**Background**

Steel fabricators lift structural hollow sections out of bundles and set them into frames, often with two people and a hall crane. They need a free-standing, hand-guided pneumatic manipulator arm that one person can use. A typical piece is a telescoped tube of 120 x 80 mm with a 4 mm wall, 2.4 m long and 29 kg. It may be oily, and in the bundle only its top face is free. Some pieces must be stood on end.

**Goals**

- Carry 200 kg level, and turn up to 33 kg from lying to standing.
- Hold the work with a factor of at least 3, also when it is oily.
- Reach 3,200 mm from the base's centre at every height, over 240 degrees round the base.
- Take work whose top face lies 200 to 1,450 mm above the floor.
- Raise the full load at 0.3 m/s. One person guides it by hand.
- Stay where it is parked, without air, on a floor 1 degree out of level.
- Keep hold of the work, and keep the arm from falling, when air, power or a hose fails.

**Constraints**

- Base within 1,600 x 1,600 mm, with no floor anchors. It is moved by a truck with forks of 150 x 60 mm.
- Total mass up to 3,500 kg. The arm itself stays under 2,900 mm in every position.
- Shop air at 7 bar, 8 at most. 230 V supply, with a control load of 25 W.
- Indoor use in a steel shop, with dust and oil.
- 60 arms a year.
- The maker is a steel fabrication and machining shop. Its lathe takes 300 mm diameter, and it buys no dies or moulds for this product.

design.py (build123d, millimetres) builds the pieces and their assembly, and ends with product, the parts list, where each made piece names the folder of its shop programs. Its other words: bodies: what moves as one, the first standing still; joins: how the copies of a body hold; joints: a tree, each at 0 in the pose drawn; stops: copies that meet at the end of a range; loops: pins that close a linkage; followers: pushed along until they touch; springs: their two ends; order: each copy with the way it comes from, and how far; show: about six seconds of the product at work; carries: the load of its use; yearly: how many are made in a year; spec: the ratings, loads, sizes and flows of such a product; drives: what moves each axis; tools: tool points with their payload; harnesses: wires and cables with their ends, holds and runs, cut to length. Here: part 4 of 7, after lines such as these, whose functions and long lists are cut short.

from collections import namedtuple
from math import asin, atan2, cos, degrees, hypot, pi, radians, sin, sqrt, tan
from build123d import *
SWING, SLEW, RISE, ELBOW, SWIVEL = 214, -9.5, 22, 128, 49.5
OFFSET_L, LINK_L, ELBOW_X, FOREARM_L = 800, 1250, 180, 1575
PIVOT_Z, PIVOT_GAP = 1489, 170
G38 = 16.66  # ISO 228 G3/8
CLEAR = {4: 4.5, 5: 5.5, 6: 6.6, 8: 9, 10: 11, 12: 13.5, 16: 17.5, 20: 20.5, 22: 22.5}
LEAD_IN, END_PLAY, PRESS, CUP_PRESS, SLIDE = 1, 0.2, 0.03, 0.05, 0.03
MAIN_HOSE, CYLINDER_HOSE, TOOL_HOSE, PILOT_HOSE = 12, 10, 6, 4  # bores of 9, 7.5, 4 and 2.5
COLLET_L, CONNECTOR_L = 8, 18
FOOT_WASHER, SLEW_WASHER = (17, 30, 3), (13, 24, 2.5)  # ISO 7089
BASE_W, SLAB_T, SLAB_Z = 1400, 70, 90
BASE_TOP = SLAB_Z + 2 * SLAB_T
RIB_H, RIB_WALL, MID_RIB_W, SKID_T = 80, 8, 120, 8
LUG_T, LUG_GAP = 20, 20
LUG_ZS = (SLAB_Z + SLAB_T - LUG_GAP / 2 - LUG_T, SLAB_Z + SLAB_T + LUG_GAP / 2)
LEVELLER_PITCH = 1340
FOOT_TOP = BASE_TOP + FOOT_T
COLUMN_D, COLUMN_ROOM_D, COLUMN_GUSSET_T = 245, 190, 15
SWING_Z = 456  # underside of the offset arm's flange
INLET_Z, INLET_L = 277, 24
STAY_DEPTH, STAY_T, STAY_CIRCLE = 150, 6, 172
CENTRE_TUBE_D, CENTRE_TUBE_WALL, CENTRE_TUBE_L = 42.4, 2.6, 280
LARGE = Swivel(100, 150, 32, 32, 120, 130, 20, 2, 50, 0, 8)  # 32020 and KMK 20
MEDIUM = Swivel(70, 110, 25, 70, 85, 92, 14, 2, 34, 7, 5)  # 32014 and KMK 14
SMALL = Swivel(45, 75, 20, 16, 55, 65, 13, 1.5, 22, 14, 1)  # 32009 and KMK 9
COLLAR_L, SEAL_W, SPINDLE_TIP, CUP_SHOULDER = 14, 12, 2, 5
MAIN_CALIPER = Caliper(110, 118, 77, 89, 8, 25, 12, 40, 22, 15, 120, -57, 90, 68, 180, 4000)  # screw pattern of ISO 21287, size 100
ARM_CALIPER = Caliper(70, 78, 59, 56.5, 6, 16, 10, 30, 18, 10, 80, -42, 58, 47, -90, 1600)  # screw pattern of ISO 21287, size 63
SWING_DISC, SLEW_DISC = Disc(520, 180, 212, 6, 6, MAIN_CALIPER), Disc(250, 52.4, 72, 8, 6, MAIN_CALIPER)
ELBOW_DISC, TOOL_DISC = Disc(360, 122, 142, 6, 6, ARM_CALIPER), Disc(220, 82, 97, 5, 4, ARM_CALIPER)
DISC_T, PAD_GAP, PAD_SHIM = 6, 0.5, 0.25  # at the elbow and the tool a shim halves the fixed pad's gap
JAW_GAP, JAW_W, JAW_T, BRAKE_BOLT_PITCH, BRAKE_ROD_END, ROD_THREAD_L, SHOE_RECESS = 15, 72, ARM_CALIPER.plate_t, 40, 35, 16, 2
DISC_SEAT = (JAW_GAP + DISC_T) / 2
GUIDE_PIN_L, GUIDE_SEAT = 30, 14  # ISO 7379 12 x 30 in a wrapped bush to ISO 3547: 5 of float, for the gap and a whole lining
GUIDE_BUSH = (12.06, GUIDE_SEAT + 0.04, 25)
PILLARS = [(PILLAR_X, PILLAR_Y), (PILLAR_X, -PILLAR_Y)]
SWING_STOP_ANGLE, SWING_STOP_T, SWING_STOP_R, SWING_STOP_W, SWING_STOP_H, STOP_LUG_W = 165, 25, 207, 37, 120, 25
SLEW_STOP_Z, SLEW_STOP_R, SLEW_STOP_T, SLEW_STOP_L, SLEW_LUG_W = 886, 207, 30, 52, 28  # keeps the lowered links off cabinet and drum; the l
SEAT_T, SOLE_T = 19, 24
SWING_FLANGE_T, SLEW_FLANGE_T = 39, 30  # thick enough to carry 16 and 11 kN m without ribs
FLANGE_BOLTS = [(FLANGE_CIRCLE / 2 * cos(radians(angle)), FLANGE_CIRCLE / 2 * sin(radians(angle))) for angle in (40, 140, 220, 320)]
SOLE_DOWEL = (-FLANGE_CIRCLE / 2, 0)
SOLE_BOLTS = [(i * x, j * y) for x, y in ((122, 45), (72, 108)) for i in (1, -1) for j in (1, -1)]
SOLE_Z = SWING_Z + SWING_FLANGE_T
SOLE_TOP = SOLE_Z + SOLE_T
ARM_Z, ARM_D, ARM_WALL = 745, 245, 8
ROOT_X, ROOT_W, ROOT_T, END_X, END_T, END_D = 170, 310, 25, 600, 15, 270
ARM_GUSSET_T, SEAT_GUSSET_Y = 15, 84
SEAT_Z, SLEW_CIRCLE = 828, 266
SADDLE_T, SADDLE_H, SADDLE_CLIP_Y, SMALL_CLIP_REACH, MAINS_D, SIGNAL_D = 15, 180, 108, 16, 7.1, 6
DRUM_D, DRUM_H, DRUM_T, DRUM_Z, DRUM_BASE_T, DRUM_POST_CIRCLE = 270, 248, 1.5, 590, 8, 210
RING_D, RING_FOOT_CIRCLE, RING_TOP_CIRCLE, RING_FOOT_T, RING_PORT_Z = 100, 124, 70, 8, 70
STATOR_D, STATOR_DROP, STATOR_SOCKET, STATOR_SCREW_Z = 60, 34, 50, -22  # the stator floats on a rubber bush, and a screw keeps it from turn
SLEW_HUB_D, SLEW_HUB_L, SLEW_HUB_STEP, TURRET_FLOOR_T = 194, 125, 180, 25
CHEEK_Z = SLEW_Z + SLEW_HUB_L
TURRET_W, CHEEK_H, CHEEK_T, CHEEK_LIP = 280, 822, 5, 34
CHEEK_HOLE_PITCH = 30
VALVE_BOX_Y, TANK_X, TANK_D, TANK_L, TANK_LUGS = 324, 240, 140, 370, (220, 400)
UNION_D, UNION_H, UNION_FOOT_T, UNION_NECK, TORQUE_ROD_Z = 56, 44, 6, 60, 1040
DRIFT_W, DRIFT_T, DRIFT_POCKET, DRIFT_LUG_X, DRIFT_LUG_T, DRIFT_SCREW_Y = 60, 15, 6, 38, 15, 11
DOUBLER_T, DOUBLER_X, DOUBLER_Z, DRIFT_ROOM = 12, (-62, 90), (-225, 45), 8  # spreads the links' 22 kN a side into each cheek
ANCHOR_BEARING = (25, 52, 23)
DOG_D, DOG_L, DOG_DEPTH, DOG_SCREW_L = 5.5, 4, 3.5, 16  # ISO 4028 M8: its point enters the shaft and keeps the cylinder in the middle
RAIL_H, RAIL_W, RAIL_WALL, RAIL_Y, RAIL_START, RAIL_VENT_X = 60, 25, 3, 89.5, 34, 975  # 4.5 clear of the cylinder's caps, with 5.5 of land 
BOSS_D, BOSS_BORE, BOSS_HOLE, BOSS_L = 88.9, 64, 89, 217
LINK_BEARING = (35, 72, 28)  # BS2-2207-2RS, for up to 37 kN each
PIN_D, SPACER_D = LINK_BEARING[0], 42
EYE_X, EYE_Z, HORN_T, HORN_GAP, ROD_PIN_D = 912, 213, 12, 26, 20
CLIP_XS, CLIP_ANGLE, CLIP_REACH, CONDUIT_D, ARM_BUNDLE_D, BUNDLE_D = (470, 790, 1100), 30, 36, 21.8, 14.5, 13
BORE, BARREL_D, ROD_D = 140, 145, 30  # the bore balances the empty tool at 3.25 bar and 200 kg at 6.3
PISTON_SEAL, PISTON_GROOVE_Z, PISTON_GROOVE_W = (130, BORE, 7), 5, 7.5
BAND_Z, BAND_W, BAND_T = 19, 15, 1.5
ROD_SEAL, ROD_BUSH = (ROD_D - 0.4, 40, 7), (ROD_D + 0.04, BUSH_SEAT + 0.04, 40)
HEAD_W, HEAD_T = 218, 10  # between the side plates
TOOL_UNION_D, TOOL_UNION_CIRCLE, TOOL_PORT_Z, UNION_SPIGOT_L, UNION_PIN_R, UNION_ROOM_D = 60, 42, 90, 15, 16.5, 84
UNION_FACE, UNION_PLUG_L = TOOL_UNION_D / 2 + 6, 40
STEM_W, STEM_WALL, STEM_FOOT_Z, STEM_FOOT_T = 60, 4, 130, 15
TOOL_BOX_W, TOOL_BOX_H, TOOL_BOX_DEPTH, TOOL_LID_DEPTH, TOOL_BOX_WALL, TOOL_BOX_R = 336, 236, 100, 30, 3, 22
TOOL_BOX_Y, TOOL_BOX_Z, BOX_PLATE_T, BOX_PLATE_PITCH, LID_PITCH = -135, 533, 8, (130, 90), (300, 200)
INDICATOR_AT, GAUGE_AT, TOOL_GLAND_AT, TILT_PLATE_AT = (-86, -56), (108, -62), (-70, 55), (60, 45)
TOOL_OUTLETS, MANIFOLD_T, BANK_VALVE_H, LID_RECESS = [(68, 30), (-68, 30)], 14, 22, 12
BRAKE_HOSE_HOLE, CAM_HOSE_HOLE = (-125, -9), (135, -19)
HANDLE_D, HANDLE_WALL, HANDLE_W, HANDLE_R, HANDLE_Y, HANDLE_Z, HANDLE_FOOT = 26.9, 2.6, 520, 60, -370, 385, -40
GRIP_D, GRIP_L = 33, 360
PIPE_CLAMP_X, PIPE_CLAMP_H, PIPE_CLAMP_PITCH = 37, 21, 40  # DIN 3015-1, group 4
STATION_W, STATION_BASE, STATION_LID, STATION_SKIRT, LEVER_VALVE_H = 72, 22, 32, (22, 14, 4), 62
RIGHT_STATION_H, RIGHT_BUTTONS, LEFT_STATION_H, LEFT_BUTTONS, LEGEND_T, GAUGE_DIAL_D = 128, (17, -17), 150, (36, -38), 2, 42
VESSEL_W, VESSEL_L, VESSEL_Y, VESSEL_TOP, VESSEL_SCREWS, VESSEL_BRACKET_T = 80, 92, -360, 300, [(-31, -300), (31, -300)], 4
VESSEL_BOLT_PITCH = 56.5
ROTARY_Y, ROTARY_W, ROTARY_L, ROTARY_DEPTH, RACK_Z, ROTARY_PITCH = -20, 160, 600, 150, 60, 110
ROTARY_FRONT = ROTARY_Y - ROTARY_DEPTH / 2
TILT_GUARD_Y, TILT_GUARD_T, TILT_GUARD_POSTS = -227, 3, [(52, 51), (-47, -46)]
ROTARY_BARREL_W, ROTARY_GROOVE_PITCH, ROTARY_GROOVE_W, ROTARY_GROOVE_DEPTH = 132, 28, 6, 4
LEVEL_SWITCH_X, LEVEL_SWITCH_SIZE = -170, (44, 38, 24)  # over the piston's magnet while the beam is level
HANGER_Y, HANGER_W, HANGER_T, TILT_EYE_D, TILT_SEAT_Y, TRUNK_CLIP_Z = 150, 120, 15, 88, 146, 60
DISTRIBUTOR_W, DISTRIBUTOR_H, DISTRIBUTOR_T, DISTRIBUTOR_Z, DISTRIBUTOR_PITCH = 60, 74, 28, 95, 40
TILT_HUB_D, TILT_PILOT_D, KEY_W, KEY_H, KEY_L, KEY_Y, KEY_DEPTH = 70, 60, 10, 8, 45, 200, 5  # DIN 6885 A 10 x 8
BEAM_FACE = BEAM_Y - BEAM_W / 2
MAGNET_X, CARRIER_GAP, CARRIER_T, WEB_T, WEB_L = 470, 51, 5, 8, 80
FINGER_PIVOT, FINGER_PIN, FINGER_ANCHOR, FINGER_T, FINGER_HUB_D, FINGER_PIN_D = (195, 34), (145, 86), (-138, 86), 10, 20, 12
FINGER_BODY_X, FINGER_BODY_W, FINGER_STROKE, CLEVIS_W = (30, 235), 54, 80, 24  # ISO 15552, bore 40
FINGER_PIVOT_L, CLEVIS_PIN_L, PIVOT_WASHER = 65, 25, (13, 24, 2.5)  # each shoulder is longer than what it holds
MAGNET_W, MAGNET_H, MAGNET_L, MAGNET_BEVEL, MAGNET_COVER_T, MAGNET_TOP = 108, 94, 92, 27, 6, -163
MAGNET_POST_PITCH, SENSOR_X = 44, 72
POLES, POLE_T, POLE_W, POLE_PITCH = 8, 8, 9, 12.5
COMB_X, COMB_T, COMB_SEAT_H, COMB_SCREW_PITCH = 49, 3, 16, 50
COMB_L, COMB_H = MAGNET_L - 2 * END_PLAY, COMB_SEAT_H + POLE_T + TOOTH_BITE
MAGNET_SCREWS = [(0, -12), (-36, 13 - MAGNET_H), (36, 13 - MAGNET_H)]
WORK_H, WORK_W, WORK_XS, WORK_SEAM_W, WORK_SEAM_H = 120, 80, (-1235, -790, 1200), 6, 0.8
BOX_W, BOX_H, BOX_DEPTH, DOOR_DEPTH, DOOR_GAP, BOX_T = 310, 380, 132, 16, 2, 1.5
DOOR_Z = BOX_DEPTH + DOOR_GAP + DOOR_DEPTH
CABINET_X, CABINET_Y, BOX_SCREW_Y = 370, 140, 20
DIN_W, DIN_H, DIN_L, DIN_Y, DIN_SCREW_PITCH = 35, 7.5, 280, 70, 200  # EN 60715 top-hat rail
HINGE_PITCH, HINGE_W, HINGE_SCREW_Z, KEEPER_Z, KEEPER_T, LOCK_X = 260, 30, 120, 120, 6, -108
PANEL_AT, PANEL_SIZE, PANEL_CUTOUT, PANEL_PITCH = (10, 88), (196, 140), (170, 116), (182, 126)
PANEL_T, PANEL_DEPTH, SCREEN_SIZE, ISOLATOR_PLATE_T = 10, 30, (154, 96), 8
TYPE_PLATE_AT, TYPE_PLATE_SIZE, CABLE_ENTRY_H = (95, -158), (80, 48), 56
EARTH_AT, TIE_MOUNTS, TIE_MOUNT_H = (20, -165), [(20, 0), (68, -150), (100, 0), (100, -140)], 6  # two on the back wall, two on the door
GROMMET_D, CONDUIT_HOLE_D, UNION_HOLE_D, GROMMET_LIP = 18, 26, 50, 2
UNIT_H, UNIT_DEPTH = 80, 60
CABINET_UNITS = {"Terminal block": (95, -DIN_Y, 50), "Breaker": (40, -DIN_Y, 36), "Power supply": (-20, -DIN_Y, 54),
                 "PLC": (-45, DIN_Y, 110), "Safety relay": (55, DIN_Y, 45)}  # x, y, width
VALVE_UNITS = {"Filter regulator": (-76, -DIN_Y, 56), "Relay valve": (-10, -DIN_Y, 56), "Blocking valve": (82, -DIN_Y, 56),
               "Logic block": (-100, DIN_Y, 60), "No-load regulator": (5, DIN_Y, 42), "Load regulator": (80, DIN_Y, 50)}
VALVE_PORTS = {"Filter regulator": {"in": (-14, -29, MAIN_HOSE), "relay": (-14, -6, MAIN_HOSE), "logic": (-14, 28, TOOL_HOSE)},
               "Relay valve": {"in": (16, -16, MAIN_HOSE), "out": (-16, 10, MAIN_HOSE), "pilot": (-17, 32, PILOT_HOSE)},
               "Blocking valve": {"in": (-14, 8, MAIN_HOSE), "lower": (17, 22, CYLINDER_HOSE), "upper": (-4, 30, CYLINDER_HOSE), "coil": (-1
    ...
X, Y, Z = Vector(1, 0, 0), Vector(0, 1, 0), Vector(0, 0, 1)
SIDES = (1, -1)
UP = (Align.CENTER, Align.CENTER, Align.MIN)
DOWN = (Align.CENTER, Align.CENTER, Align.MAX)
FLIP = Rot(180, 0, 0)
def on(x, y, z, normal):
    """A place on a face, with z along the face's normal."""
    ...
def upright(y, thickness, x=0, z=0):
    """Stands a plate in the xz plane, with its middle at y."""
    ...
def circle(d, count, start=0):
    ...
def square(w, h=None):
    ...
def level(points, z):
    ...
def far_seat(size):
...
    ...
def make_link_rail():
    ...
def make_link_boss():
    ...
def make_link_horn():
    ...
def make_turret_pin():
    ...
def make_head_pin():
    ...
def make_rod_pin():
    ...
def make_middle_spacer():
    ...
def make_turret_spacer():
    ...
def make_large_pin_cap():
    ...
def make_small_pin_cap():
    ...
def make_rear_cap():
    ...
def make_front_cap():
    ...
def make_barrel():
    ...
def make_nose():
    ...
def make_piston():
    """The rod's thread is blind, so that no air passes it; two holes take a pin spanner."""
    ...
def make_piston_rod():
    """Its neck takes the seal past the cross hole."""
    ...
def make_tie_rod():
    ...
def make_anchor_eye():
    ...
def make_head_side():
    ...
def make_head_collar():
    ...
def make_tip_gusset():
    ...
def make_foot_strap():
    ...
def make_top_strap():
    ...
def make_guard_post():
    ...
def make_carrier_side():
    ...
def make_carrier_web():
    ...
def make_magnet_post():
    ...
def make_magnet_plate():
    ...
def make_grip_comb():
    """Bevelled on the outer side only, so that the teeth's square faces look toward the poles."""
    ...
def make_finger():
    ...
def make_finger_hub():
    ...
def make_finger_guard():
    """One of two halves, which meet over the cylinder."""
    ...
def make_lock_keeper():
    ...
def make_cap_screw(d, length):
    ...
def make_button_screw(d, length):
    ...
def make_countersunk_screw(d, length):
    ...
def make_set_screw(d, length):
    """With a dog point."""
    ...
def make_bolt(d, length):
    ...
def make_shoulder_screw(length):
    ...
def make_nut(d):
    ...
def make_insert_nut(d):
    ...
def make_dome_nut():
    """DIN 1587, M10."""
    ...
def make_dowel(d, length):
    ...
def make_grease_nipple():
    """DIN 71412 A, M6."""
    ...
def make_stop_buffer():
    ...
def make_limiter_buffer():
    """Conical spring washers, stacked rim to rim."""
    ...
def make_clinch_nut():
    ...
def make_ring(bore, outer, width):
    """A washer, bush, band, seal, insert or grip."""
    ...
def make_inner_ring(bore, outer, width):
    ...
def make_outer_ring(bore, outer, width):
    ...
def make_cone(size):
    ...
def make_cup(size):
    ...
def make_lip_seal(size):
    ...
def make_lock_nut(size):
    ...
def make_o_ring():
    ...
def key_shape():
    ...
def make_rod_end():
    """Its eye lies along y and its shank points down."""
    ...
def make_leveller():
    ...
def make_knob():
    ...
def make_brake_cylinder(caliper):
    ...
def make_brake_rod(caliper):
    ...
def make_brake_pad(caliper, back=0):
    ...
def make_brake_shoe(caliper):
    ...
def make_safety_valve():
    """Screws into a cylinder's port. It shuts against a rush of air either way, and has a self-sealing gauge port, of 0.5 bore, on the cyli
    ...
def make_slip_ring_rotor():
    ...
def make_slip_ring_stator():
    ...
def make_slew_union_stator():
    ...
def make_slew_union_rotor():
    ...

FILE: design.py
def make_tool_union_rotor():
    """Its spigot slips into the spindle, which turns it by a pin; its six hose tails hang down through both."""
    seat, spigot = TOOL_UNION_SEAT, SMALL.hole - 0.1
    with BuildPart() as piece:
        revolve(half_section((0, -15.1), (30, -15.1), (30, seat + 4), (42, seat + 4), (42, seat), (spigot, seat), (spigot, seat - UNION_SPIGOT_L, LEAD_IN), (0, seat - UNION_SPIGOT_L)), Axis.Z)
        boss(4.4, 7, [on(UNION_PIN_R, 0, seat, -Z)])
    return piece.part


def make_union_plug():
    with BuildPart() as piece:
        revolve(half_section((0, UNION_PLUG_L - CONNECTOR_L), (24, UNION_PLUG_L - CONNECTOR_L), (24, 0), (22, 0), (22, -8, 0.6), (0, -8)), Axis.Z)
        connectors([(Pos(0, 0, UNION_PLUG_L), 6)])
    return piece.part


def make_elbow(thread, height, d, reach, bore):
    """An angled fitting or gland; its mouth looks along x."""
    with BuildPart() as piece:
        Cylinder(thread / 2, 10, align=DOWN)
        extrude(hexagon(round(thread + 4)), 6)
        Cylinder(d / 2 - 1, height, align=UP)
        boss(d, reach + d / 2, [on(-d / 2, 0, height, X)])
        holes(bore, [on(reach, 0, height, X)], reach + bore / 2 + 1)
        holes(bore - 1, [Pos(0, 0, height)], height + 10)
    return piece.part


def make_nipple(thread, length, d, height, bore=0):
    """A straight fitting, silencer, socket or gland, with its thread pointing down."""
    with BuildPart() as piece:
        revolve(half_section((bore, height), (d, height, 2), (d, 0), (thread, 0), (thread, -length, 0.6), (bore, -length)), Axis.Z)
        extrude(hexagon(max(round(thread + 4), d + 1)), 6)
    return piece.part


def make_quick_exhaust():
    with BuildPart() as piece:
        Cylinder(G38 / 2, 10, align=DOWN)
        extrude(centred(26, 24, 3), 20)
        boss(16, 84, [on(-42, 0, 11, X)])
    return piece.part


def make_grommet(hole, wall, bore):
    """The wall's outer face is z = 0."""
    lip, rim = GROMMET_LIP, hole + 3
    with BuildPart() as piece:
        revolve(half_section((bore, lip), (rim, lip, LEAD_IN), (rim, 0), (hole, 0), (hole, -wall), (rim, -wall), (rim, -wall - lip, LEAD_IN), (bore, -wall - lip)), Axis.Z)
    return piece.part


def make_distributor():
    with BuildPart() as piece:
        extrude(centred(DISTRIBUTOR_W, DISTRIBUTOR_H, 2), DISTRIBUTOR_T)
        connectors(DISTRIBUTOR_PORTS.values())
        holes(CLEAR[6], circle(DISTRIBUTOR_PITCH, 2))
        holes(11, level(circle(DISTRIBUTOR_PITCH, 2), DISTRIBUTOR_T), 8)
    return piece.part


def make_tie_mount():
    with BuildPart() as piece:
        extrude(centred(25, 25, 2), 2)
        extrude(centred(12, 6), TIE_MOUNT_H)
        extrude(centred(6, 8, plane=Plane.XY.offset(2)), 2, mode=Mode.SUBTRACT)
    return piece.part


def make_earth_stud():
    with BuildPart() as piece:
        revolve(half_section((0, 0), (12, 0), (12, 2), (5, 2), (5, 12, 0.5), (0, 12)), Axis.Z)
    return piece.part


def make_clip(bore, reach):
    """A ring on a stud; the bundle lies along x."""
    with BuildPart() as piece:
        revolve(half_section((0, reach), (12, reach), (12, 0), (6, 0), (6, -7), (0, -7)), Axis.Z)
        boss(bore + 10, 16, [on(-8, 0, reach, X)])
        holes(bore, [on(0, 0, reach, X)])
    return piece.part


def make_tank():
    """It lies along y, on two tapped feet."""
    axis, half, r = TANK_D / 2 + 12, TANK_L / 2, TANK_D / 2
    feet = [(0, y - sum(TANK_LUGS) / 2) for y in TANK_LUGS]
    with BuildPart() as piece:
        revolve(outline([(0, -half), (r, -half, 50), (r, half, 50), (0, half)], Plane.XY.offset(axis)), Axis((0, 0, axis), Y))
        boss(28, 24, level(feet, 0))
        revolve(outline([(0, 3 - half), (r - 3, 3 - half, 47), (r - 3, half - 3, 47), (0, half - 3)], Plane.XY.offset(axis)), Axis((0, 0, axis), Y), mode=Mode.SUBTRACT)
        boss(24, 10, [on(0, -half, axis, -Y)])
        holes(6, [on(0, -half - 10, axis, -Y)], 20)
        boss(26, 13, [RELIEF_PORT * FLIP])
        holes(G38, [RELIEF_PORT], 20)
        holes(8, [on(x, y, 0, -Z) for x, y in feet], 13)
    return piece.part


def make_reserve_vessel():
    """Stands in the line to the magnets, behind a non-return valve in its inlet. It hangs from z = 0."""
    front = Plane((0, VESSEL_Y, -VESSEL_W / 2), x_dir=X, z_dir=-Y)
    with BuildPart() as piece:
        extrude(centred(VESSEL_W, VESSEL_W, 4, front), -VESSEL_L)
        extrude(annulus(58, 36, front), -4, mode=Mode.SUBTRACT)
        boss(30, 10, [front.location])  # drain plug
        holes(11, [front.location * spot for spot in level(square(VESSEL_BOLT_PITCH), 0)], 5)
        boss(9, 4, [front.location * spot for spot in level(square(VESSEL_BOLT_PITCH), -5)])
        collets(TOOL_HOSE, VESSEL_PORTS)
        holes(6, level(VESSEL_SCREWS, 0), 14)
    return piece.part


def make_rail_unit(name, knob=0, bundles=()):
    """A valve or an electrical unit that clips on a DIN rail; a regulator has a knob or dome on top."""
    width = {**CABINET_UNITS, **VALVE_UNITS}[name][2]
    with BuildPart() as piece:
        extrude(centred(width, UNIT_H, 2, Plane.XY.offset(3)), UNIT_DEPTH - 3)
        extrude(centred(width, DIN_W), DIN_H, mode=Mode.SUBTRACT)
        for x, y, hose in VALVE_PORTS.get(name, {}).values():
            collets(hose, [Pos(x, y, UNIT_DEPTH + COLLET_L)])
        connectors(bundles)
        if knob:
            boss(knob, 24, [on(0, UNIT_H / 2, UNIT_DEPTH / 2 + 2, Y)])
    return piece.part


def make_rotary_cylinder():
    """Rack-and-pinion actuator of 125 bore: gear case, two ribbed barrels and their end caps."""
    end, cap = ROTARY_L / 2, 52
    with BuildPart() as piece:
        extrude(oblong(-ROTARY_W / 2, -62, ROTARY_W / 2, STEM_FOOT_Z, 6, Plane.XZ.offset(-ROTARY_Y)), ROTARY_DEPTH / 2, both=True)
        rack = Plane((0, ROTARY_Y, RACK_Z), x_dir=Y, z_dir=X)
        extrude(centred(ROTARY_BARREL_W, ROTARY_BARREL_W, 44, rack), end - cap, both=True)
        for y, z in square(ROTARY_PITCH - 6):
            extrude(oblong(y - 17, z - 17, y + 17, z + 17, 9, rack), end - cap, both=True)
        for start in (ROTARY_W / 2, cap - end):
            for spot in level(square(ROTARY_BARREL_W, ROTARY_GROOVE_PITCH), start):
                extrude(centred(2 * ROTARY_GROOVE_DEPTH, ROTARY_GROOVE_W, plane=Plane(rack.location * spot)), end - cap - ROTARY_W / 2, mode=Mode.SUBTRACT)
        for s in SIDES:
            extrude(centred(140, 140, 12, rack.offset(s * end)), -s * cap)
            extrude(centred(40, 66, 4, Plane((s * (end - 16), ROTARY_Y - 70, RACK_Z), x_dir=X, z_dir=-Y)), -30, mode=Mode.SUBTRACT)
            boss(108, cap, [on(s * end, ROTARY_Y, RACK_Z, -s * X)])  # the cushion's chamber, on the pocket's floor
            boss(60, 8, [on(s * end, ROTARY_Y, RACK_Z, s * X)])
            boss(22, 26, [on(s * end, ROTARY_Y, RACK_Z, s * X)])  # end-of-travel adjuster
            boss(20, 26, [Pos(s * (end - cap / 2), ROTARY_Y, STEM_FOOT_Z)])  # throttle with a piloted check valve
            boss(10, 36, [Pos(s * (end - cap / 2), ROTARY_Y, STEM_FOOT_Z)])  # its knob
            nuts = [on(s * end, ROTARY_Y + y, RACK_Z + z, s * X) for y, z in square(ROTARY_PITCH)]
            holes(20, nuts, 6)
            for nut in nuts:
                extrude(annulus(17, 10, Plane(nut).offset(-6)), 5)
        collets(TOOL_HOSE, THROTTLES)
        holes(SPACER_D + 0.1, [on(0, 0, 0, Y)])
        holes(12, ROTARY_SCREWS, 28)
        holes(10, [on(x, ROTARY_FRONT, z, -Y) for x, z in TILT_GUARD_POSTS], 20)
    return piece.part


def make_level_switch():
    """An air valve that a piston's magnet opens; its two tongues clip into the barrel's grooves."""
    length, width, height = LEVEL_SWITCH_SIZE
    with BuildPart() as piece:
        extrude(centred(length, width, 3), height)
        with GridLocations(0, ROTARY_GROOVE_PITCH, 1, 2):
            Box(length - 8, ROTARY_GROOVE_W, ROTARY_GROOVE_DEPTH, align=DOWN)
        connectors([(LEVEL_PORT, 2)])
    return piece.part


def make_rotary_shaft():
    front, end = ROTARY_FRONT - 2, BEAM_FACE - 1
    with BuildPart() as piece:
        revolve(half_section((0, front - 60), (PIN_D, front - 60, LEAD_IN), (PIN_D, front), (SPACER_D, front), (SPACER_D, TILT_SEAT_Y),
                             (PIN_D, TILT_SEAT_Y), (PIN_D, end, LEAD_IN), (0, end)), Axis.Z)
        extrude(key_shape(), KEY_H, mode=Mode.SUBTRACT)
        holes(10, [Pos(0, 0, end)], 26)
    return piece.part


def make_finger_cylinder():
    """It lies along x from its rear eye."""
    (back, front), w = FINGER_BODY_X, FINGER_BODY_W
    with BuildPart() as piece:
        extrude(centred(w - 4, w - 4, 10, Plane.YZ.offset(back)), front - back)
        extrude(centred(w, w, 6, Plane.YZ.offset(back)), 28)
        extrude(centred(w, w, 6, Plane.YZ.offset(front)), -28)
        extrude(outline([(-12, -12, 11), (back, -12), (back, 12), (-12, 12, 11)], Plane.XZ), CARRIER_GAP / 2 - 0.25, both=True)
        boss(13, 18, [Pos(mouth.position.X + COLLET_L + 5, mouth.position.Y, w / 2) for mouth in FINGER_PORTS])  # an elbow on each cap
        collets(PILOT_HOSE, FINGER_PORTS)
        holes(FINGER_PIN_D, [on(0, 0, 0, Y)])
        holes(16.1, [on(front, 0, 0, X)], FINGER_STROKE + 60)
    return piece.part


def make_finger_rod():
    eye, tail = FINGER_PIN[0] - FINGER_ANCHOR[0], FINGER_BODY_X[1] - FINGER_STROKE - 60
    with BuildPart() as piece:
        boss(16, eye - 30 - tail, [on(tail, 0, 0, X)])
        extrude(outline([(eye - 38, -12), (eye + 12, -12, 11), (eye + 12, 12, 11), (eye - 38, 12)], Plane.XZ), CLEVIS_W / 2, both=True)
        extrude(oblong(eye - 26, -13, eye + 13, 13, plane=Plane.XZ), FINGER_T / 2 + 0.25, both=True, mode=Mode.SUBTRACT)
        holes(FINGER_PIN_D, [on(eye, 0, 0, Y)])
    return piece.part


def magnet_shape(plane):
    half = MAGNET_W / 2
    return outline([(-half, -MAGNET_H, 5), (half, -MAGNET_H, 5), (half, -MAGNET_BEVEL, 5), (half - MAGNET_BEVEL, 0, 5), (MAGNET_BEVEL - half, 0, 5), (-half, -MAGNET_BEVEL, 5)], plane)


def make_magnet():
    with BuildPart() as piece:
        extrude(magnet_shape(Plane.XZ), MAGNET_L / 2, both=True)
        extrude(centred(WEB_L - 10, MAGNET_L), -MAGNET_BEVEL)
        collets(PILOT_HOSE, MAGNET_PORTS)
        holes(5, MAGNET_TAPS, 10)
        for seat in COMB_SEATS:
            extrude(oblong(-MAGNET_L / 2, 0, MAGNET_L / 2, COMB_H, plane=Plane(seat)), MAGNET_W / 2 - COMB_X, mode=Mode.SUBTRACT)
        holes(5, COMB_TAPS, 12)
        holes(10, level(circle(MAGNET_POST_PITCH, 2), 0), 20)
        with Locations(Pos(0, 0, -MAGNET_H)), GridLocations(POLE_PITCH, 0, POLES, 1):
            Box(POLE_W, MAGNET_L, POLE_T, align=DOWN)
    return piece.part

def make_magnet_cover():
    with BuildPart() as piece:
        extrude(magnet_shape(Plane.XY), MAGNET_COVER_T)
        holes(CLEAR[5], MAGNET_SCREWS)
    return piece.part


def make_part_sensor():
    """A plunger valve whose probe meets the work."""
    tip = -WEB_T - MAGNET_H - POLE_T
    with BuildPart() as piece:
        revolve(half_section((0, 36), (18, 36), (18, 0), (12, 0), (12, -14), (7, -14), (7, tip, 2), (0, tip)), Axis.Z)
        extrude(oblong(-16, 34, 16, 84, 8, Plane.XZ), 14, both=True)
        collets(PILOT_HOSE, SENSOR_PORTS)
    return piece.part


def make_work_tube():
    (left, step, right), wall, comb = WORK_XS, 4, make_grip_comb()
    with BuildPart() as piece:
        extrude(box_section(WORK_W, WORK_H, wall, Plane.YZ.offset(step)), right - step)
        extrude(centred(2 * WORK_SEAM_H, WORK_SEAM_W, plane=Plane((step, -WORK_W / 2, 0), x_dir=Y, z_dir=X)), right - step)  # the mill's weld seam
        extrude(box_section(WORK_W - 2 * wall + 1, WORK_H - 2 * wall + 1, wall, Plane.YZ.offset(left)), step - left + 200)
        with Locations(*[Pos(s * MAGNET_X, 0, WORK_H / 2 + POLE_T + MAGNET_H) * seat for s in SIDES for seat in COMB_SEATS]):
            add(comb, mode=Mode.SUBTRACT)  # the dents in which the teeth sit
    return piece.part


# ================================================================ bought: controls
def make_tool_box():
    wall = TOOL_BOX_WALL
    with BuildPart() as piece:
        extrude(centred(TOOL_BOX_W, TOOL_BOX_H, TOOL_BOX_R), TOOL_BOX_DEPTH)
        extrude(centred(TOOL_BOX_W - 2 * wall, TOOL_BOX_H - 2 * wall, TOOL_BOX_R - wall, Plane.XY.offset(wall)), TOOL_BOX_DEPTH, mode=Mode.SUBTRACT)
        boss(29, TOOL_BOX_DEPTH, level(square(*LID_PITCH), 0))
        holes(6, level(square(*LID_PITCH), TOOL_BOX_DEPTH), 18)
        holes(38, [GROUND])
        holes(CLEAR[6], square(*BOX_PLATE_PITCH))
        holes(25, TOOL_GLANDS, wall)
        holes(38, [on(x, -TOOL_BOX_H / 2, z, -Y) for x, z in TOOL_OUTLETS], wall)
        holes(14, [BRAKE_HOSE_HOLE, CAM_HOSE_HOLE])
    return piece.part


def make_tool_box_lid():
    """Its outer face lies on z = 0."""
    wall = TOOL_BOX_WALL
    with BuildPart() as piece:
        extrude(centred(TOOL_BOX_W, TOOL_BOX_H, TOOL_BOX_R), -TOOL_LID_DEPTH)
        fillet(piece.edges().group_by(Axis.Z)[-1], 5)
        for w, h in ((TOOL_BOX_W - 2 * wall, TOOL_BOX_H - 64), (TOOL_BOX_W - 64, TOOL_BOX_H - 2 * wall)):
            extrude(centred(w, h, plane=Plane.XY.offset(-wall)), -TOOL_LID_DEPTH, mode=Mode.SUBTRACT)
        for x, y in square(TOOL_BOX_W, TOOL_BOX_H):
            extrude(centred(58, 58, 10, Plane((x, y, 0))), -LID_RECESS, mode=Mode.SUBTRACT)
        holes(CLEAR[6], square(*LID_PITCH))
        holes(CLEAR[22], [INDICATOR_AT, GAUGE_AT])
    return piece.part


def make_valve_bank():
    """Eight air-piloted valves on a manifold, which the box's own screws hold."""
    with BuildPart() as piece:
        extrude(centred(BOX_PLATE_PITCH[0] + 64, BOX_PLATE_PITCH[1] + 20, 3), MANIFOLD_T)
        with Locations(Pos(0, 0, MANIFOLD_T)), GridLocations(BOX_PLATE_PITCH[0], 18, 2, 4):
            Box(60, 16, BANK_VALVE_H, align=UP)
        for mouth, hose in BANK_PORTS.values():
            collets(hose, [mouth])
        connectors(BANK_CONNECTORS.values())
        holes(38, [GROUND])
        holes(CLEAR[6], square(*BOX_PLATE_PITCH))
    return piece.part


def make_button(d=29, height=12, neck=14):
    """A 22 mm push button or indicator; the panel's face is z = 0."""
    with BuildPart() as piece:
        revolve(half_section((0, height + 2), (d - 6, height + 2, LEAD_IN), (d - 6, height), (d, height, LEAD_IN), (d, 0), (22, 0), (22, -neck), (0, -neck)), Axis.Z)
    return piece.part


def make_selector(d=29, neck=14):
    with BuildPart() as piece:
        revolve(half_section((0, 12), (d, 12, 2), (d, 0), (22, 0), (22, -neck), (0, -neck)), Axis.Z)
        extrude(oblong(-d / 2, -4, d / 2 + 8, 4, 3, Plane(Pos(0, 0, 10) * Rot(0, 0, -45))), 16)
    return piece.part


def make_stop_button():
    with BuildPart() as piece:
        revolve(half_section((0, 30), (40, 30, 5), (40, 14), (28, 12), (28, 0), (22, 0), (22, -14), (0, -14)), Axis.Z)
    return piece.part


def make_legend():
    with BuildPart() as piece:
        extrude(outline([(-16, -16, 15), (16, -16, 15), (16, 36, 2), (-16, 36, 2)]), LEGEND_T)
        extrude(oblong(-13, 18, 13, 33, plane=Plane.XY.offset(LEGEND_T)), -0.5, mode=Mode.SUBTRACT)
        holes(CLEAR[22], [GROUND])
    return piece.part


def make_isolator_plate():
    with BuildPart() as piece:
        extrude(centred(66, 66, 5), ISOLATOR_PLATE_T)
        holes(CLEAR[22], [GROUND])
    return piece.part


def make_contact_block(w=30, depth=36):
    """Screws on a 22 mm operator from behind the panel."""
    with BuildPart() as piece:
        extrude(centred(w, w + 6, 3), -depth)
        holes(22, [GROUND], 16)
    return piece.part


def make_gauge():
    with BuildPart() as piece:
        revolve(half_section((0, 6), (GAUGE_DIAL_D, 6), (GAUGE_DIAL_D, 10), (52, 10, 2), (52, 0), (22, 0), (22, -14), (0, -14)), Axis.Z)
    return piece.part


def make_gauge_dial():
    with BuildPart() as piece:
        Cylinder(GAUGE_DIAL_D / 2, 2, align=UP)
        with Locations(Pos(0, 0, 2)), PolarLocations(17, 11, -45, 270, endpoint=True):
            Box(4, 0.6, 0.6, mode=Mode.SUBTRACT)
        extrude(outline([(-3, -4), (9, 11), (-4.5, -2.5)], Plane.XY.offset(2)), 0.6)
    return piece.part


def station_skirts(height):
    """At its four corners a station's lid reaches down over the base, so that their seam is arched."""
    (length, drop, wall), end = STATION_SKIRT, height / 2
    with BuildPart() as skirts:
        extrude(centred(STATION_W, height, 6), STATION_BASE)
        extrude(centred(STATION_W - 2 * wall, height), STATION_BASE, mode=Mode.SUBTRACT)
        extrude(symmetric([(0, end), (STATION_BASE - drop, end), (STATION_BASE, end - length, 50)], Plane((0, 0, 0), x_dir=Z, z_dir=-X)), STATION_W, both=True, mode=Mode.SUBTRACT)
    return skirts.part


def make_station_base(height, ports):
    with BuildPart() as piece:
        extrude(centred(STATION_W, height, 6), STATION_BASE)
        add(station_skirts(height), mode=Mode.SUBTRACT)
        connectors(ports)
        holes(5, STATION_SCREWS, 16)
    return piece.part


def make_station_lid(height, buttons, covers=1):
    """Covers in a row, each with four sunk screws. Their outer face lies on z = 0."""
    pitch = height / covers
    middles = [(k + 0.5) * pitch - height / 2 for k in range(covers)]
    screws = [(x, middle + y) for middle in middles for x, y in square(STATION_W - 17, pitch - 17)]
    with BuildPart() as piece:
        for middle in middles:
            extrude(centred(STATION_W, pitch - 1, 6, Plane((0, middle, 0))), -STATION_LID)
        fillet(piece.edges().group_by(Axis.Z)[-1], 3)
        extrude(centred(STATION_W, height, 6, Plane.XY.offset(-STATION_LID)), 2)
        add(Pos(0, 0, -STATION_LID - STATION_BASE) * station_skirts(height))
        holes(22, [Pos(0, y, 0) for y in buttons], 16)
        holes(7, level(screws, 0), 4)
        boss(5.5, 2.5, level(screws, -4))
    return piece.part


def make_lever_valve():
    with BuildPart() as piece:
        extrude(centred(46, LEVER_VALVE_H, 4), 40)
        extrude(oblong(-54, -20, -23, 20, 4, Plane.XY.offset(4)), 32)
        boss(6, 2, [Pos(-38 + x, y, 36) for x, y in square(18, 26)] + level([(-15, -23), (15, -23)], 40))  # screw heads
        revolve(half_section((0, 40), (26, 40), (12, 58), (8, 58), (8, 84), (16, 88), (16, 104, 3), (0, 104)), Axis.Z)
        extrude(oblong(-16, 15, 16, LEVER_VALVE_H / 2 + 8, 2, Plane.XY.offset(40)), LEGEND_T)  # legend holder
        connectors([(LEVER_PORT, 3)])
        holes(5, STATION_SCREWS, 16)
    return piece.part


def make_pipe_clamp():
    """One half of a DIN 3015 clamp; the pipe lies along x."""
    with BuildPart() as piece:
        extrude(centred(30, 59, 3, Plane.XY.offset(0.5)), PIPE_CLAMP_H - 0.5)
        holes(HANDLE_D, [on(0, 0, 0, X)])
        holes(CLEAR[6], circle(PIPE_CLAMP_PITCH, 2, 90))
    return piece.part


def make_din_rail():
    half = DIN_W / 2
    with BuildPart() as piece:
        extrude(outline([(-13.5, 0), (13.5, 0), (13.5, DIN_H - 1), (half, DIN_H - 1), (half, DIN_H), (12.5, DIN_H), (12.5, 1), (-12.5, 1),
                         (-12.5, DIN_H), (-half, DIN_H), (-half, DIN_H - 1), (-13.5, DIN_H - 1)], Plane.YZ), DIN_L / 2, both=True)
        holes(CLEAR[6], circle(DIN_SCREW_PITCH, 2))
    return piece.part


def make_touch_panel():
    with BuildPart() as piece:
        extrude(centred(*PANEL_SIZE, 5), PANEL_T)
        extrude(centred(PANEL_CUTOUT[0] - 1, PANEL_CUTOUT[1] - 1, 2), -PANEL_DEPTH)
        extrude(centred(*SCREEN_SIZE, plane=Plane.XY.offset(PANEL_T)), -3, mode=Mode.SUBTRACT)
        holes(4, [on(x, y, 0, -Z) for x, y in square(*PANEL_PITCH)], 8)
    return piece.part


def make_screen():
    with BuildPart() as piece:
        extrude(centred(*SCREEN_SIZE, plane=Plane.XY.offset(PANEL_T - 3)), 2)
    return piece.part


def make_door_hinge():
    """A concealed hinge, shut: its leaves lie in the corner between wall (x = 0) and door (z = 0)."""
    with BuildPart() as piece:
        extrude(outline([(0, -36), (0, 0, 4), (-26, 0), (-26, -3), (-9, -3, 4), (-9, -36)], Plane.XZ), HINGE_W / 2, both=True)
        holes(5, [on(0, 0, HINGE_SCREW_Z - DOOR_Z + BOX_T, X)], 9)
    return piece.part


def make_door_seal():
    """A T profile: its band is stuck inside the box's rim, and the door's edge squeezes its web."""
    w, h, band, web = BOX_W - 2 * BOX_T, BOX_H - 2 * BOX_T, 5, 1.2 * DOOR_GAP
    with BuildPart() as piece:
        extrude(centred(w, h, plane=Plane.XY.offset(-band)), web + 2 * band)
        for s in SIDES:
            extrude(centred(10, HINGE_W, plane=Plane((w / 2, s * HINGE_PITCH / 2, 0))), 2 * band, both=True, mode=Mode.SUBTRACT)
        extrude(centred(w - 4, h - 4), 2 * band, both=True, mode=Mode.SUBTRACT)
        with BuildSketch():
            Rectangle(BOX_W, BOX_H)
            Rectangle(w, h, mode=Mode.SUBTRACT)
        extrude(amount=web)
    return piece.part


def make_type_plate():
    with BuildPart() as piece:
        extrude(centred(*TYPE_PLATE_SIZE, 2), 1)
    return piece.part


def make_cable_entry():
    """A gland on a flat housing, with its thread pointing down."""
    with BuildPart() as piece:
        extrude(centred(84, 36, 5), 24)
        extrude(hexagon(27, 24), 8)
        revolve(half_section((0, CABLE_ENTRY_H), (26, CABLE_ENTRY_H, 4), (26, 0), (20, 0), (20, -10, 0.6), (0, -10)), Axis.Z)
        holes(SIGNAL_D, [GROUND])
        holes(14, [on(0, 0, -10, -Z)], CABLE_ENTRY_H)
    return piece.part


def make_door_lock():
    """A screw-action compression latch."""
    reach = DOOR_Z - KEEPER_Z - KEEPER_T
    with BuildPart() as piece:
        extrude(centred(30, 34, 5), 6)
        revolve(half_section((0, 12), (20, 12, LEAD_IN), (20, 0), (12, 0), (12, -reach), (6, -reach), (6, -reach - 8, 0.6), (0, -reach - 8)), Axis.Z)
        extrude(centred(3, 14, plane=Plane.XY.offset(12)), -4, mode=Mode.SUBTRACT)
    return piece.part


if __name__ == "__main__":
    side_rib = make_side_rib()
    rib_cap = make_rib_cap()
    slab_lug = make_slab_lug()
    slab_spacer = make_ring(17, 28, LUG_GAP)
    slab_washer = make_ring(17, 50, 3)
    slab_bolt = make_bolt(16, 80)
    slab_nut = make_nut(16)
    leveller = make_leveller()
    leveller_nut = make_nut(16)
    column_gusset = make_column_gusset()
    foot_washer = make_ring(*FOOT_WASHER)
    foot_screw = make_cap_screw(16, 55)
    stay_screw = make_cap_screw(6, 16)
    main_collar = make_main_collar()
    main_cone = make_cone(LARGE)
    main_cup = make_cup(LARGE)
    main_seal = make_lip_seal(LARGE)
    main_sleeve = make_main_sleeve()
    main_lock_nut = make_lock_nut(LARGE)
    disc_screw = make_countersunk_screw(6, 16)
    brake_pillar = make_brake_pillar()
    guide_pin = make_shoulder_screw(GUIDE_PIN_L)
    guide_bush = make_ring(*GUIDE_BUSH)
    stop_buffer = make_stop_buffer()
    grease_nipple = make_grease_nipple()
    main_brake_spacer = make_main_brake_spacer()
    main_brake_jaw = make_main_brake_jaw()
    main_brake_bolt = make_cap_screw(10, 45)
    main_brake_pad = make_brake_pad(MAIN_CALIPER)
    main_brake_shoe = make_brake_shoe(MAIN_CALIPER)
    main_brake_cylinder = make_brake_cylinder(MAIN_CALIPER)
    main_brake_rod = make_brake_rod(MAIN_CALIPER)
    main_brake_screw = make_cap_screw(8, 80)
    brake_spacer = make_brake_spacer()
    brake_jaw = make_brake_jaw()
    brake_bolt = make_cap_screw(10, 35)
    pad_shim = make_ring(10.2, 22, PAD_SHIM)
    brake_pad = make_brake_pad(ARM_CALIPER)
    brake_shoe = make_brake_shoe(ARM_CALIPER)
    brake_cylinder = make_brake_cylinder(ARM_CALIPER)
    brake_rod = make_brake_rod(ARM_CALIPER)
    brake_screw = make_cap_screw(6, 60)
    sole_bolt = make_bolt(16, 55)
    root_gusset = make_root_gusset()
    seat_gusset = make_seat_gusset()
    saddle = make_saddle()
    drum_post = make_drum_post()
    drum_screw = make_cap_screw(10, 20)
    rotor_screw = make_cap_screw(6, 16)
    drum_lid_screw = make_button_screw(5, 10)
    slew_washer = make_ring(*SLEW_WASHER)
    slew_bolt = make_bolt(12, 80)
    slew_nut = make_insert_nut(12)
    cheek_doubler = make_cheek_doubler()
    drift_lug = make_drift_lug()
    drift_screw = make_bolt(12, 40)
    drift_nut = make_nut(12)
    drift_plate = make_drift_plate()
    drift_plate_screw = make_button_screw(10, 30)
    slew_union_screw = make_cap_screw(8, 30)
    torque_screw = make_button_screw(6, 16)
    link_rail = make_link_rail()
    link_boss = make_link_boss()
    link_horn = make_link_horn()
    conduit_clip = make_clip(CONDUIT_D, CLIP_REACH)
    pivot_inner_ring = make_inner_ring(*LINK_BEARING)
    pivot_outer_ring = make_outer_ring(*LINK_BEARING)
    middle_spacer = make_middle_spacer()
    turret_spacer = make_turret_spacer()
    head_shim = make_ring(PIN_D + 0.1, 45, (HEAD_W - BOSS_L) / 2)
    turret_pin = make_turret_pin()
    head_pin = make_head_pin()
    large_pin_cap = make_large_pin_cap()
    pin_screw = make_countersunk_screw(10, 30)
    rod_pin = make_rod_pin()
    small_pin_cap = make_small_pin_cap()
    small_pin_screw = make_countersunk_screw(8, 16)
    stop_screw = make_cap_screw(8, 16)
    limiter_nut = make_nut(16)
    limiter_buffer = make_limiter_buffer()
    anchor_housing = make_anchor_housing()
    anchor_inner_ring = make_inner_ring(*ANCHOR_BEARING)
    anchor_outer_ring = make_outer_ring(*ANCHOR_BEARING)
    anchor_screw = make_button_screw(8, 30)
    anchor_nut = make_insert_nut(8)
    anchor_shaft = make_anchor_shaft()
    anchor_eye = make_anchor_eye()
    eye_screw = make_button_screw(10, 35)
    eye_set_screw = make_set_screw(8, DOG_SCREW_L)
    rear_cap = make_rear_cap()
    front_cap = make_front_cap()
    barrel = make_barrel()
    tie_rod = make_tie_rod()
    tie_nut = make_dome_nut()
    nose = make_nose()
    nose_screw = make_cap_screw(6, 25)
    rod_seal = make_ring(*ROD_SEAL)
    rod_bush = make_ring(*ROD_BUSH)
    piston = make_piston()
    piston_rod = make_piston_rod()
    o_ring = make_o_ring()
    piston_seal = make_ring(*PISTON_SEAL)
    guide_band = make_ring(BORE - 2 * BAND_T - 0.1, BORE - 0.1, BAND_W)
    rod_end = make_rod_end()
    safety_valve = make_safety_valve()
    vent_valve = make_nipple(G38, 10, 19, 30, 6)
    head_side = make_head_side()
    head_collar = make_head_collar()
    stop_plate_screw = make_cap_screw(10, 25)
    cover_nut = make_clinch_nut()
    cover_screw = make_cap_screw(6, 16)
    cover_front_screw = make_button_screw(6, 12)
    elbow_cone = make_cone(MEDIUM)
    elbow_cup = make_cup(MEDIUM)
    elbow_seal = make_lip_seal(MEDIUM)
    top_plate_screw = make_countersunk_screw(6, 16)
    tip_gusset = make_tip_gusset()
    hub_screw = make_button_screw(8, 45)
    hub_nut = make_insert_nut(8)
    tool_disc_screw = make_countersunk_screw(5, 16)
    tool_cone = make_cone(SMALL)
    tool_cup = make_cup(SMALL)
    tool_seal = make_lip_seal(SMALL)
    tool_union_screw = make_button_screw(6, 20)
    stem_screw = make_countersunk_screw(8, 35)
    cam_valve_screw = make_cap_screw(4, 25)
    strut_screw = make_cap_screw(6, 20)
    rotary_screw = make_cap_screw(12, 40)
    guard_post = make_guard_post()
    guard_bolt = make_bolt(10, 20)
    carrier_side = make_carrier_side()
    carrier_web = make_carrier_web()
    carrier_knob = make_knob()
    carrier_nut = make_insert_nut(8)
    magnet_post = make_magnet_post()
    magnet_bolt = make_bolt(10, 20)
    magnet_plate = make_magnet_plate()
    magnet = make_magnet()
    magnet_cover = make_magnet_cover()
    magnet_screw = make_button_screw(5, 12)
    grip_comb = make_grip_comb()
    comb_screw = make_button_screw(5, 12)
    part_sensor = make_part_sensor()
    finger = make_finger()
    finger_hub = make_finger_hub()
    finger_cylinder = make_finger_cylinder()
    finger_rod = make_finger_rod()
    finger_pivot = make_shoulder_screw(FINGER_PIVOT_L)
    pivot_washer = make_ring(*PIVOT_WASHER)
    pivot_shim = make_ring(FINGER_PIN_D, 18, 1)
    clevis_pin = make_shoulder_screw(CLEVIS_PIN_L)
    finger_nut = make_insert_nut(10)
    finger_guard = make_finger_guard()
    finger_guard_screw = make_button_screw(5, 8)
    clamp_screw = make_cap_screw(8, 85)
    vessel_screw = make_cap_screw(6, 16)
    pipe_clamp = make_pipe_clamp()
    pipe_clamp_screw = make_cap_screw(6, 50)
    top_strap = make_top_strap()
    foot_strap = make_foot_strap()
    grip = make_ring(HANDLE_D, GRIP_D, GRIP_L)
    button_station = make_station_base(RIGHT_STATION_H, BUTTON_PORTS)
    button_station_lid = make_station_lid(RIGHT_STATION_H, RIGHT_BUTTONS)
    station_screw = make_cap_screw(5, 35)
    legend = make_legend()
    yellow_button = make_button()
    green_button = make_button()
    tool_box_screw = make_cap_screw(6, 25)
    lid_screw = make_cap_screw(6, 30)
    conduit_gland = make_nipple(25, 10, 30, 36, 19)
    panel_nut = make_nut(22)
    lock_keeper = make_lock_keeper()
    door_seal = make_door_seal()
    door_hinge = make_door_hinge()
    hinge_screw = make_button_screw(5, 10)
    door_lock = make_door_lock()
    din_rail = make_din_rail()
    rail_screw = make_button_screw(6, 10)
    box_screw = make_cap_screw(6, 10)
    panel_screw = make_cap_screw(4, 8)
    contact_block = make_contact_block()
    gland_nut = make_nut(20)
    tank_screw = make_cap_screw(8, 16)
    hose_grommet = make_grommet(GROMMET_D, BOX_T, CYLINDER_HOSE)
    cable_clip = make_clip(MAINS_D, SMALL_CLIP_REACH)
    distributor_screw = make_cap_screw(6, 30)
    earth_stud = make_earth_stud()
    earth_nut = make_nut(5)
    tie_mount = make_tie_mount()

    assembly = Compound(children=[
        Pos(0, 0, SLAB_Z - RIB_H - SKID_T) * make_skid_plate(),  # Skid plate-1
        *[on(s * (BASE_W - RIB_H) / 2, 0, SLAB_Z - RIB_H / 2, Y) * side_rib for s in SIDES],  # Side rib
        on(0, 0, SLAB_Z - RIB_H / 2, Y) * make_middle_rib(),  # Middle rib-1
        *[on(0, s * (BASE_W / 2 - SKID_T), SLAB_Z - RIB_H / 2, s * Y) * rib_cap for s in SIDES],  # Rib cap
        Pos(0, 0, SLAB_Z) * make_lower_slab(),  # Lower slab-1
        Pos(0, 0, SLAB_Z + SLAB_T) * make_upper_slab(),  # Upper slab-1
        *[place * Pos(0, 0, z) * slab_lug for z in LUG_ZS for place in NOTCHES],  # Slab lug
        *[place * Pos(0, 0, LUG_ZS[0] + LUG_T) * slab_spacer for place in NOTCHES],  # Slab spacer
        *[place * Pos(0, 0, LUG_ZS[1] + LUG_T) * slab_washer for place in NOTCHES],  # Slab washer
        *[place * Pos(0, 0, LUG_ZS[1] + LUG_T + 3) * slab_bolt for place in NOTCHES],  # Slab bolt
        *[place * on(0, 0, LUG_ZS[0], -Z) * slab_nut for place in NOTCHES],  # Slab nut
        *[place * leveller for place in level(square(LEVELLER_PITCH), 0)],  # Leveller
        *[on(x, y, SLAB_Z, -Z) * leveller_nut for x, y in square(LEVELLER_PITCH)],  # Leveller nut
        Pos(0, 0, BASE_TOP) * make_foot_plate(),  # Foot plate-1
        COLUMN * make_column(),  # Column-1
        *[Rot(0, 0, 45 + 90 * k) * upright(0, COLUMN_GUSSET_T, COLUMN_D / 2, FOOT_TOP) * column_gusset for k in range(4)],  # Column gusset
        *[place * foot_washer for place in level(FOOT_BOLTS, FOOT_TOP)],  # Foot washer
        *[place * foot_screw for place in level(FOOT_BOLTS, FOOT_TOP + FOOT_WASHER[2])],  # Foot screw
        on(-COLUMN_D / 2, 0, INLET_Z, -X) * make_nipple(G38, INLET_L, 20, 34, 7.2),  # Air inlet-1
        on(0, COLUMN_D / 2, INLET_Z, Y) * make_nipple(20, INLET_L, 26, 30),  # Mains inlet-1
        COLUMN * COLUMN_PLUG * make_nipple(20, 12, 22, 8),  # Column plug-1
        *[place * grease_nipple for place in NIPPLES],  # Grease nipple
        COLUMN * Pos(0, 0, STAY_DEPTH) * make_stay(),  # Stay-1
        COLUMN * on(0, 0, STAY_DEPTH + STAY_T, -Z) * make_centre_tube(),  # Centre tube-1
        *[COLUMN * place * stay_screw for place in level(circle(STAY_CIRCLE, 4, 45), STAY_DEPTH + STAY_T)],  # Stay screw
        OFFSET * COLUMN * make_swing_spindle(),  # Swing spindle-1
        SLEW_SPINDLE * make_slew_spindle(),  # Slew spindle-1
        *[place * main_collar for place in MAIN_SWIVELS],  # Main collar
        *[place * main_cone for place in bearing_places(MAIN_SWIVELS, LARGE)],  # Main cone
        *[place * main_cup for place in bearing_places(MAIN_SWIVELS, LARGE)],  # Main cup
        *[place * main_seal for place in bearing_places(MAIN_SWIVELS, LARGE)],  # Main seal
        *[place * Pos(0, 0, far_seat(LARGE)) * main_sleeve for place in MAIN_SWIVELS],  # Main sleeve
        *[place * Pos(0, 0, far_seat(LARGE) + COLLAR_L) * main_lock_nut for place in MAIN_SWIVELS],  # Main lock nut
        COLUMN * on(0, 0, DISC_SEAT, -Z) * make_swing_disc(),  # Swing disc-1
        *[hub * on(x, y, DISC_SEAT - DISC_T, -Z) * disc_screw for hub, disc in ((COLUMN, SWING_DISC), (ELBOW_HUB, ELBOW_DISC)) for x, y in circle(disc.circle, disc.screws)],  # Disc screw
        SWING_STOP * upright(0, SWING_STOP_T, 0, SWING_Z) * make_swing_stop(),  # Swing stop-1
        ELBOW_STOP * make_elbow_stop(),  # Elbow stop-1
        OFFSET * on(END_X - SLEW_STOP_L, 0, ARM_Z, X) * make_slew_stop(),  # Slew stop-1
        SLEW_LUG * make_slew_lug(),  # Slew lug-1
        *[place * stop_buffer for place in BUFFERS],  # Stop buffer
        OFFSET * Pos(0, 0, SWING_Z) * make_swing_flange(),  # Swing flange-1
        OFFSET * Pos(*SOLE_DOWEL, SOLE_Z - 18) * make_dowel(10, 32),  # Sole dowel-1

        BRAKES[0] * Pos(0, 0, JAW_GAP / 2) * make_swing_brake_plate(),  # Swing brake plate-1
        BRAKES[1] * Pos(0, 0, JAW_GAP / 2) * make_slew_brake_plate(),  # Slew brake plate-1
        *[BRAKES[1] * place * brake_pillar for place in level(PILLARS, JAW_GAP / 2 - PILLAR_L)],  # Brake pillar
        *[BRAKES[1] * place * guide_bush for place in level(PILLARS, JAW_GAP / 2)],  # Guide bush
        *[BRAKES[1] * place * guide_pin for place in level(PILLARS, JAW_GAP / 2 + GUIDE_PIN_L)],  # Guide pin
        *[place * Pos(0, 0, -JAW_GAP / 2) * main_brake_spacer for place in MAIN_BRAKES],  # Main brake spacer
        *[place * Pos(0, 0, -JAW_GAP / 2 - MAIN_CALIPER.plate_t) * main_brake_jaw for place in MAIN_BRAKES],  # Main brake jaw
        *[face * spot * main_brake_bolt for face in BRAKE_FACES[:2] for spot in level(brake_bolts(MAIN_CALIPER), 0)],  # Main brake bolt
        *[place * main_brake_pad for place in PADS[:2]],  # Main brake pad
        *[place * main_brake_shoe for place in SHOES[:2]],  # Main brake shoe
        *[place * main_brake_cylinder for place in BRAKE_CYLINDERS[:2]],  # Main brake cylinder
        *[face * Pos(0, 0, -SHOE_RECESS) * main_brake_rod for face in BRAKE_FACES[:2]],  # Main brake rod
        *[face * spot * main_brake_screw for face in BRAKE_FACES[:2] for spot in brake_screws(MAIN_CALIPER)],  # Main brake screw
        *[place * Pos(0, 0, -JAW_GAP / 2) * brake_spacer for place in ARM_BRAKES],  # Brake spacer
        *[place * Pos(0, 0, -JAW_GAP / 2 - JAW_T) * brake_jaw for place in ARM_BRAKES],  # Brake jaw
        *[face * spot * brake_bolt for face in BRAKE_FACES[2:] for spot in level(brake_bolts(ARM_CALIPER), 0)],  # Brake bolt
        *[place * Pos(0, 0, -JAW_GAP / 2) * pad_shim for place in ARM_BRAKES],  # Pad shim
        *[place * brake_pad for place in PADS[2:]],  # Brake pad
        *[place * brake_shoe for place in SHOES[2:]],  # Brake shoe
        *[place * brake_cylinder for place in BRAKE_CYLINDERS[2:]],  # Brake cylinder
        *[face * Pos(0, 0, -SHOE_RECESS) * brake_rod for face in BRAKE_FACES[2:]],  # Brake rod
        *[face * spot * brake_screw for face in BRAKE_FACES[2:] for spot in brake_screws(ARM_CALIPER)],  # Brake screw
        OFFSET * Pos(0, 0, SOLE_Z) * make_sole_plate(),  # Sole plate-1
        *[OFFSET * place * sole_bolt for place in level(SOLE_BOLTS + FLANGE_BOLTS, SOLE_TOP)],  # Sole bolt
        OFFSET * on(ROOT_X, 0, SOLE_TOP, X) * make_root_plate(),  # Root plate-1
        *[OFFSET * upright(s * (ROOT_W - ARM_GUSSET_T) / 2, ARM_GUSSET_T, 0, SOLE_TOP) * root_gusset for s in SIDES],  # Root gusset
        OFFSET * Pos(0, 0, ARM_Z) * make_offset_tube(),  # Offset tube-1
        OFFSET * on(END_X, 0, ARM_Z, X) * make_end_plate(),  # End plate-1
        OFFSET * Pos(OFFSET_L, 0, SEAT_Z - SEAT_T) * make_seat_plate(),  # Seat plate-1
        *[OFFSET * upright(s * SEAT_GUSSET_Y, ARM_GUSSET_T, END_X + END_T, SEAT_Z - SEAT_T) * seat_gusset for s in SIDES],  # Seat gusset
        *[OFFSET * on(CABINET_X + (s * DIN_SCREW_PITCH - SADDLE_T) / 2, 0, ARM_Z, X) * saddle for s in SIDES],  # Saddle
        *[OFFSET * place * drum_post for place in level(circle(DRUM_POST_CIRCLE, 4, 22.5), SOLE_TOP)],  # Drum post
        DRUM * Pos(0, 0, -DRUM_BASE_T) * make_drum_base(),  # Drum base-1
        *[DRUM * place * drum_screw for place in level(circle(DRUM_POST_CIRCLE, 4, 22.5), 0)],  # Drum screw
        DRUM * make_slip_ring_rotor(),  # Slip ring rotor-1
        DRUM * make_slip_ring_stator(),  # Slip ring stator-1
        DRUM * Pos(0, 0, -STATOR_DROP) * make_ring(CENTRE_TUBE_D - 1.4, STATOR_SOCKET + 1, 7),  # Stator bush-1
        DRUM * on(-STATOR_D / 2, 0, STATOR_SCREW_Z, -X) * make_cap_screw(6, 12),  # Stator screw-1
        *[DRUM * place * rotor_screw for place in level(circle(RING_FOOT_CIRCLE, 4, 45), RING_FOOT_T)],  # Rotor screw
        DRUM * make_drum_shell(),  # Drum shell-1
        DRUM * Pos(0, 0, DRUM_H) * make_drum_lid(),  # Drum lid-1
        *[DRUM * place * drum_lid_screw for place in level(circle(RING_TOP_CIRCLE, 3, 100), DRUM_H + DRUM_T)],  # Drum lid screw
        DRUM_GLAND * make_elbow(20, 50, 24, 40, 9),  # Drum gland-1
        *[SLEW_SPINDLE * place * slew_washer for place in level(circle(SLEW_CIRCLE, 8, 22.5), 0)],  # Slew washer
        *[SLEW_SPINDLE * place * slew_bolt for place in level(circle(SLEW_CIRCLE, 8, 22.5), SLEW_WASHER[2])],  # Slew bolt
        *[SLEW_SPINDLE * on(x, y, -SLEW_FLANGE_T - SEAT_T, -Z) * slew_nut for x, y in circle(SLEW_CIRCLE, 8, 22.5)],  # Slew nut
        SLEW_HUB * make_slew_hub(),  # Slew hub-1
        TURRET * Pos(0, 0, CHEEK_Z - TURRET_FLOOR_T) * make_turret_floor(),  # Turret floor-1
        TURRET * on(0, TURRET_W / 2, CHEEK_Z, -Y) * make_left_cheek(),  # Left cheek-1
        TURRET * on(0, -TURRET_W / 2, CHEEK_Z, -Y) * make_right_cheek(),  # Right cheek-1
        *[TURRET * upright(s * ((TURRET_W - DOUBLER_T) / 2 - CHEEK_T), DOUBLER_T, 0, PIVOT_Z) * cheek_doubler for s in SIDES],  # Cheek doubler
        REAR * make_rear_wall(),  # Rear wall-1
        *[place * drift_lug for place in DRIFT_LUGS],  # Drift lug
        *[place * Pos(DRIFT_SCREW_Y, 0, DRIFT_W / 2 - DRIFT_LUG_X + 40) * drift_screw for place in DRIFT_LUGS],  # Drift screw
        *[place * Pos(DRIFT_SCREW_Y, 0, DRIFT_LUG_T) * drift_nut for place in DRIFT_LUGS],  # Drift nut
        *[TURRET * on(0, s * TURRET_W / 2, PIVOT_Z - PIVOT_GAP / 2, s * Y) * Rot(0, 0, 90) * drift_plate for s in SIDES],  # Drift plate
        *[TURRET * on(0, s * (TURRET_W / 2 + DRIFT_T), PIVOT_Z - PIVOT_GAP / 2, s * Y) * drift_plate_screw for s in SIDES],  # Drift plate screw
        SLEW_UNION * Pos(0, 0, -DISC_T) * make_slew_disc(),  # Slew disc-1
        SLEW_UNION * make_slew_union_stator(),  # Slew union stator-1
        SLEW_UNION * Rot(0, 0, SLEW) * make_slew_union_rotor(),  # Slew union rotor-1
        *[SLEW_UNION * place * slew_union_screw for place in level(SLEW_DISC_SCREWS, UNION_FOOT_T)],  # Slew union screw
        SLEW_UNION * Rot(0, 0, SLEW) * UNION_LUG * make_torque_rod(),  # Torque rod-1
        TURRET * on(0, TURRET_W / 2 - CHEEK_T, TORQUE_ROD_Z, -Y) * make_torque_fork(),  # Torque fork-1
        *[TURRET * on(s * CHEEK_HOLE_PITCH, TURRET_W / 2, TORQUE_ROD_Z, Y) * torque_screw for s in SIDES],  # Torque screw
        LINK * make_link_tube(),  # Link tube-1
        *[LOWER_LINK * Pos(0, s * RAIL_Y, 0) * link_rail for s in SIDES],  # Link rail
        *[place * link_boss for place in PIVOTS],  # Link boss
        *[LINK * turn * upright(s * (HORN_GAP + HORN_T) / 2, HORN_T) * link_horn for turn in (GROUND, FLIP) for s in SIDES],  # Link horn
        *[place * conduit_clip for place in ARM_CLIPS],  # Conduit clip
        *[place * pivot_inner_ring for place in PIVOT_BEARINGS],  # Pivot inner ring
        *[place * pivot_outer_ring for place in PIVOT_BEARINGS],  # Pivot outer ring
        *[place * Pos(0, 0, LINK_BEARING[2] - BOSS_L / 2) * middle_spacer for place in PIVOTS],  # Middle spacer
        *[place * turret_spacer for place in both_ends(PIVOTS[:2], BOSS_L / 2)],  # Turret spacer
        *[place * head_shim for place in both_ends(PIVOTS[2:], BOSS_L / 2)],  # Head shim
        *[place * turret_pin for place in PIVOTS[:2]],  # Turret pin
        *[place * head_pin for place in PIVOTS[2:]],  # Head pin
        *[place * large_pin_cap for place in LARGE_CAPS],  # Large pin cap
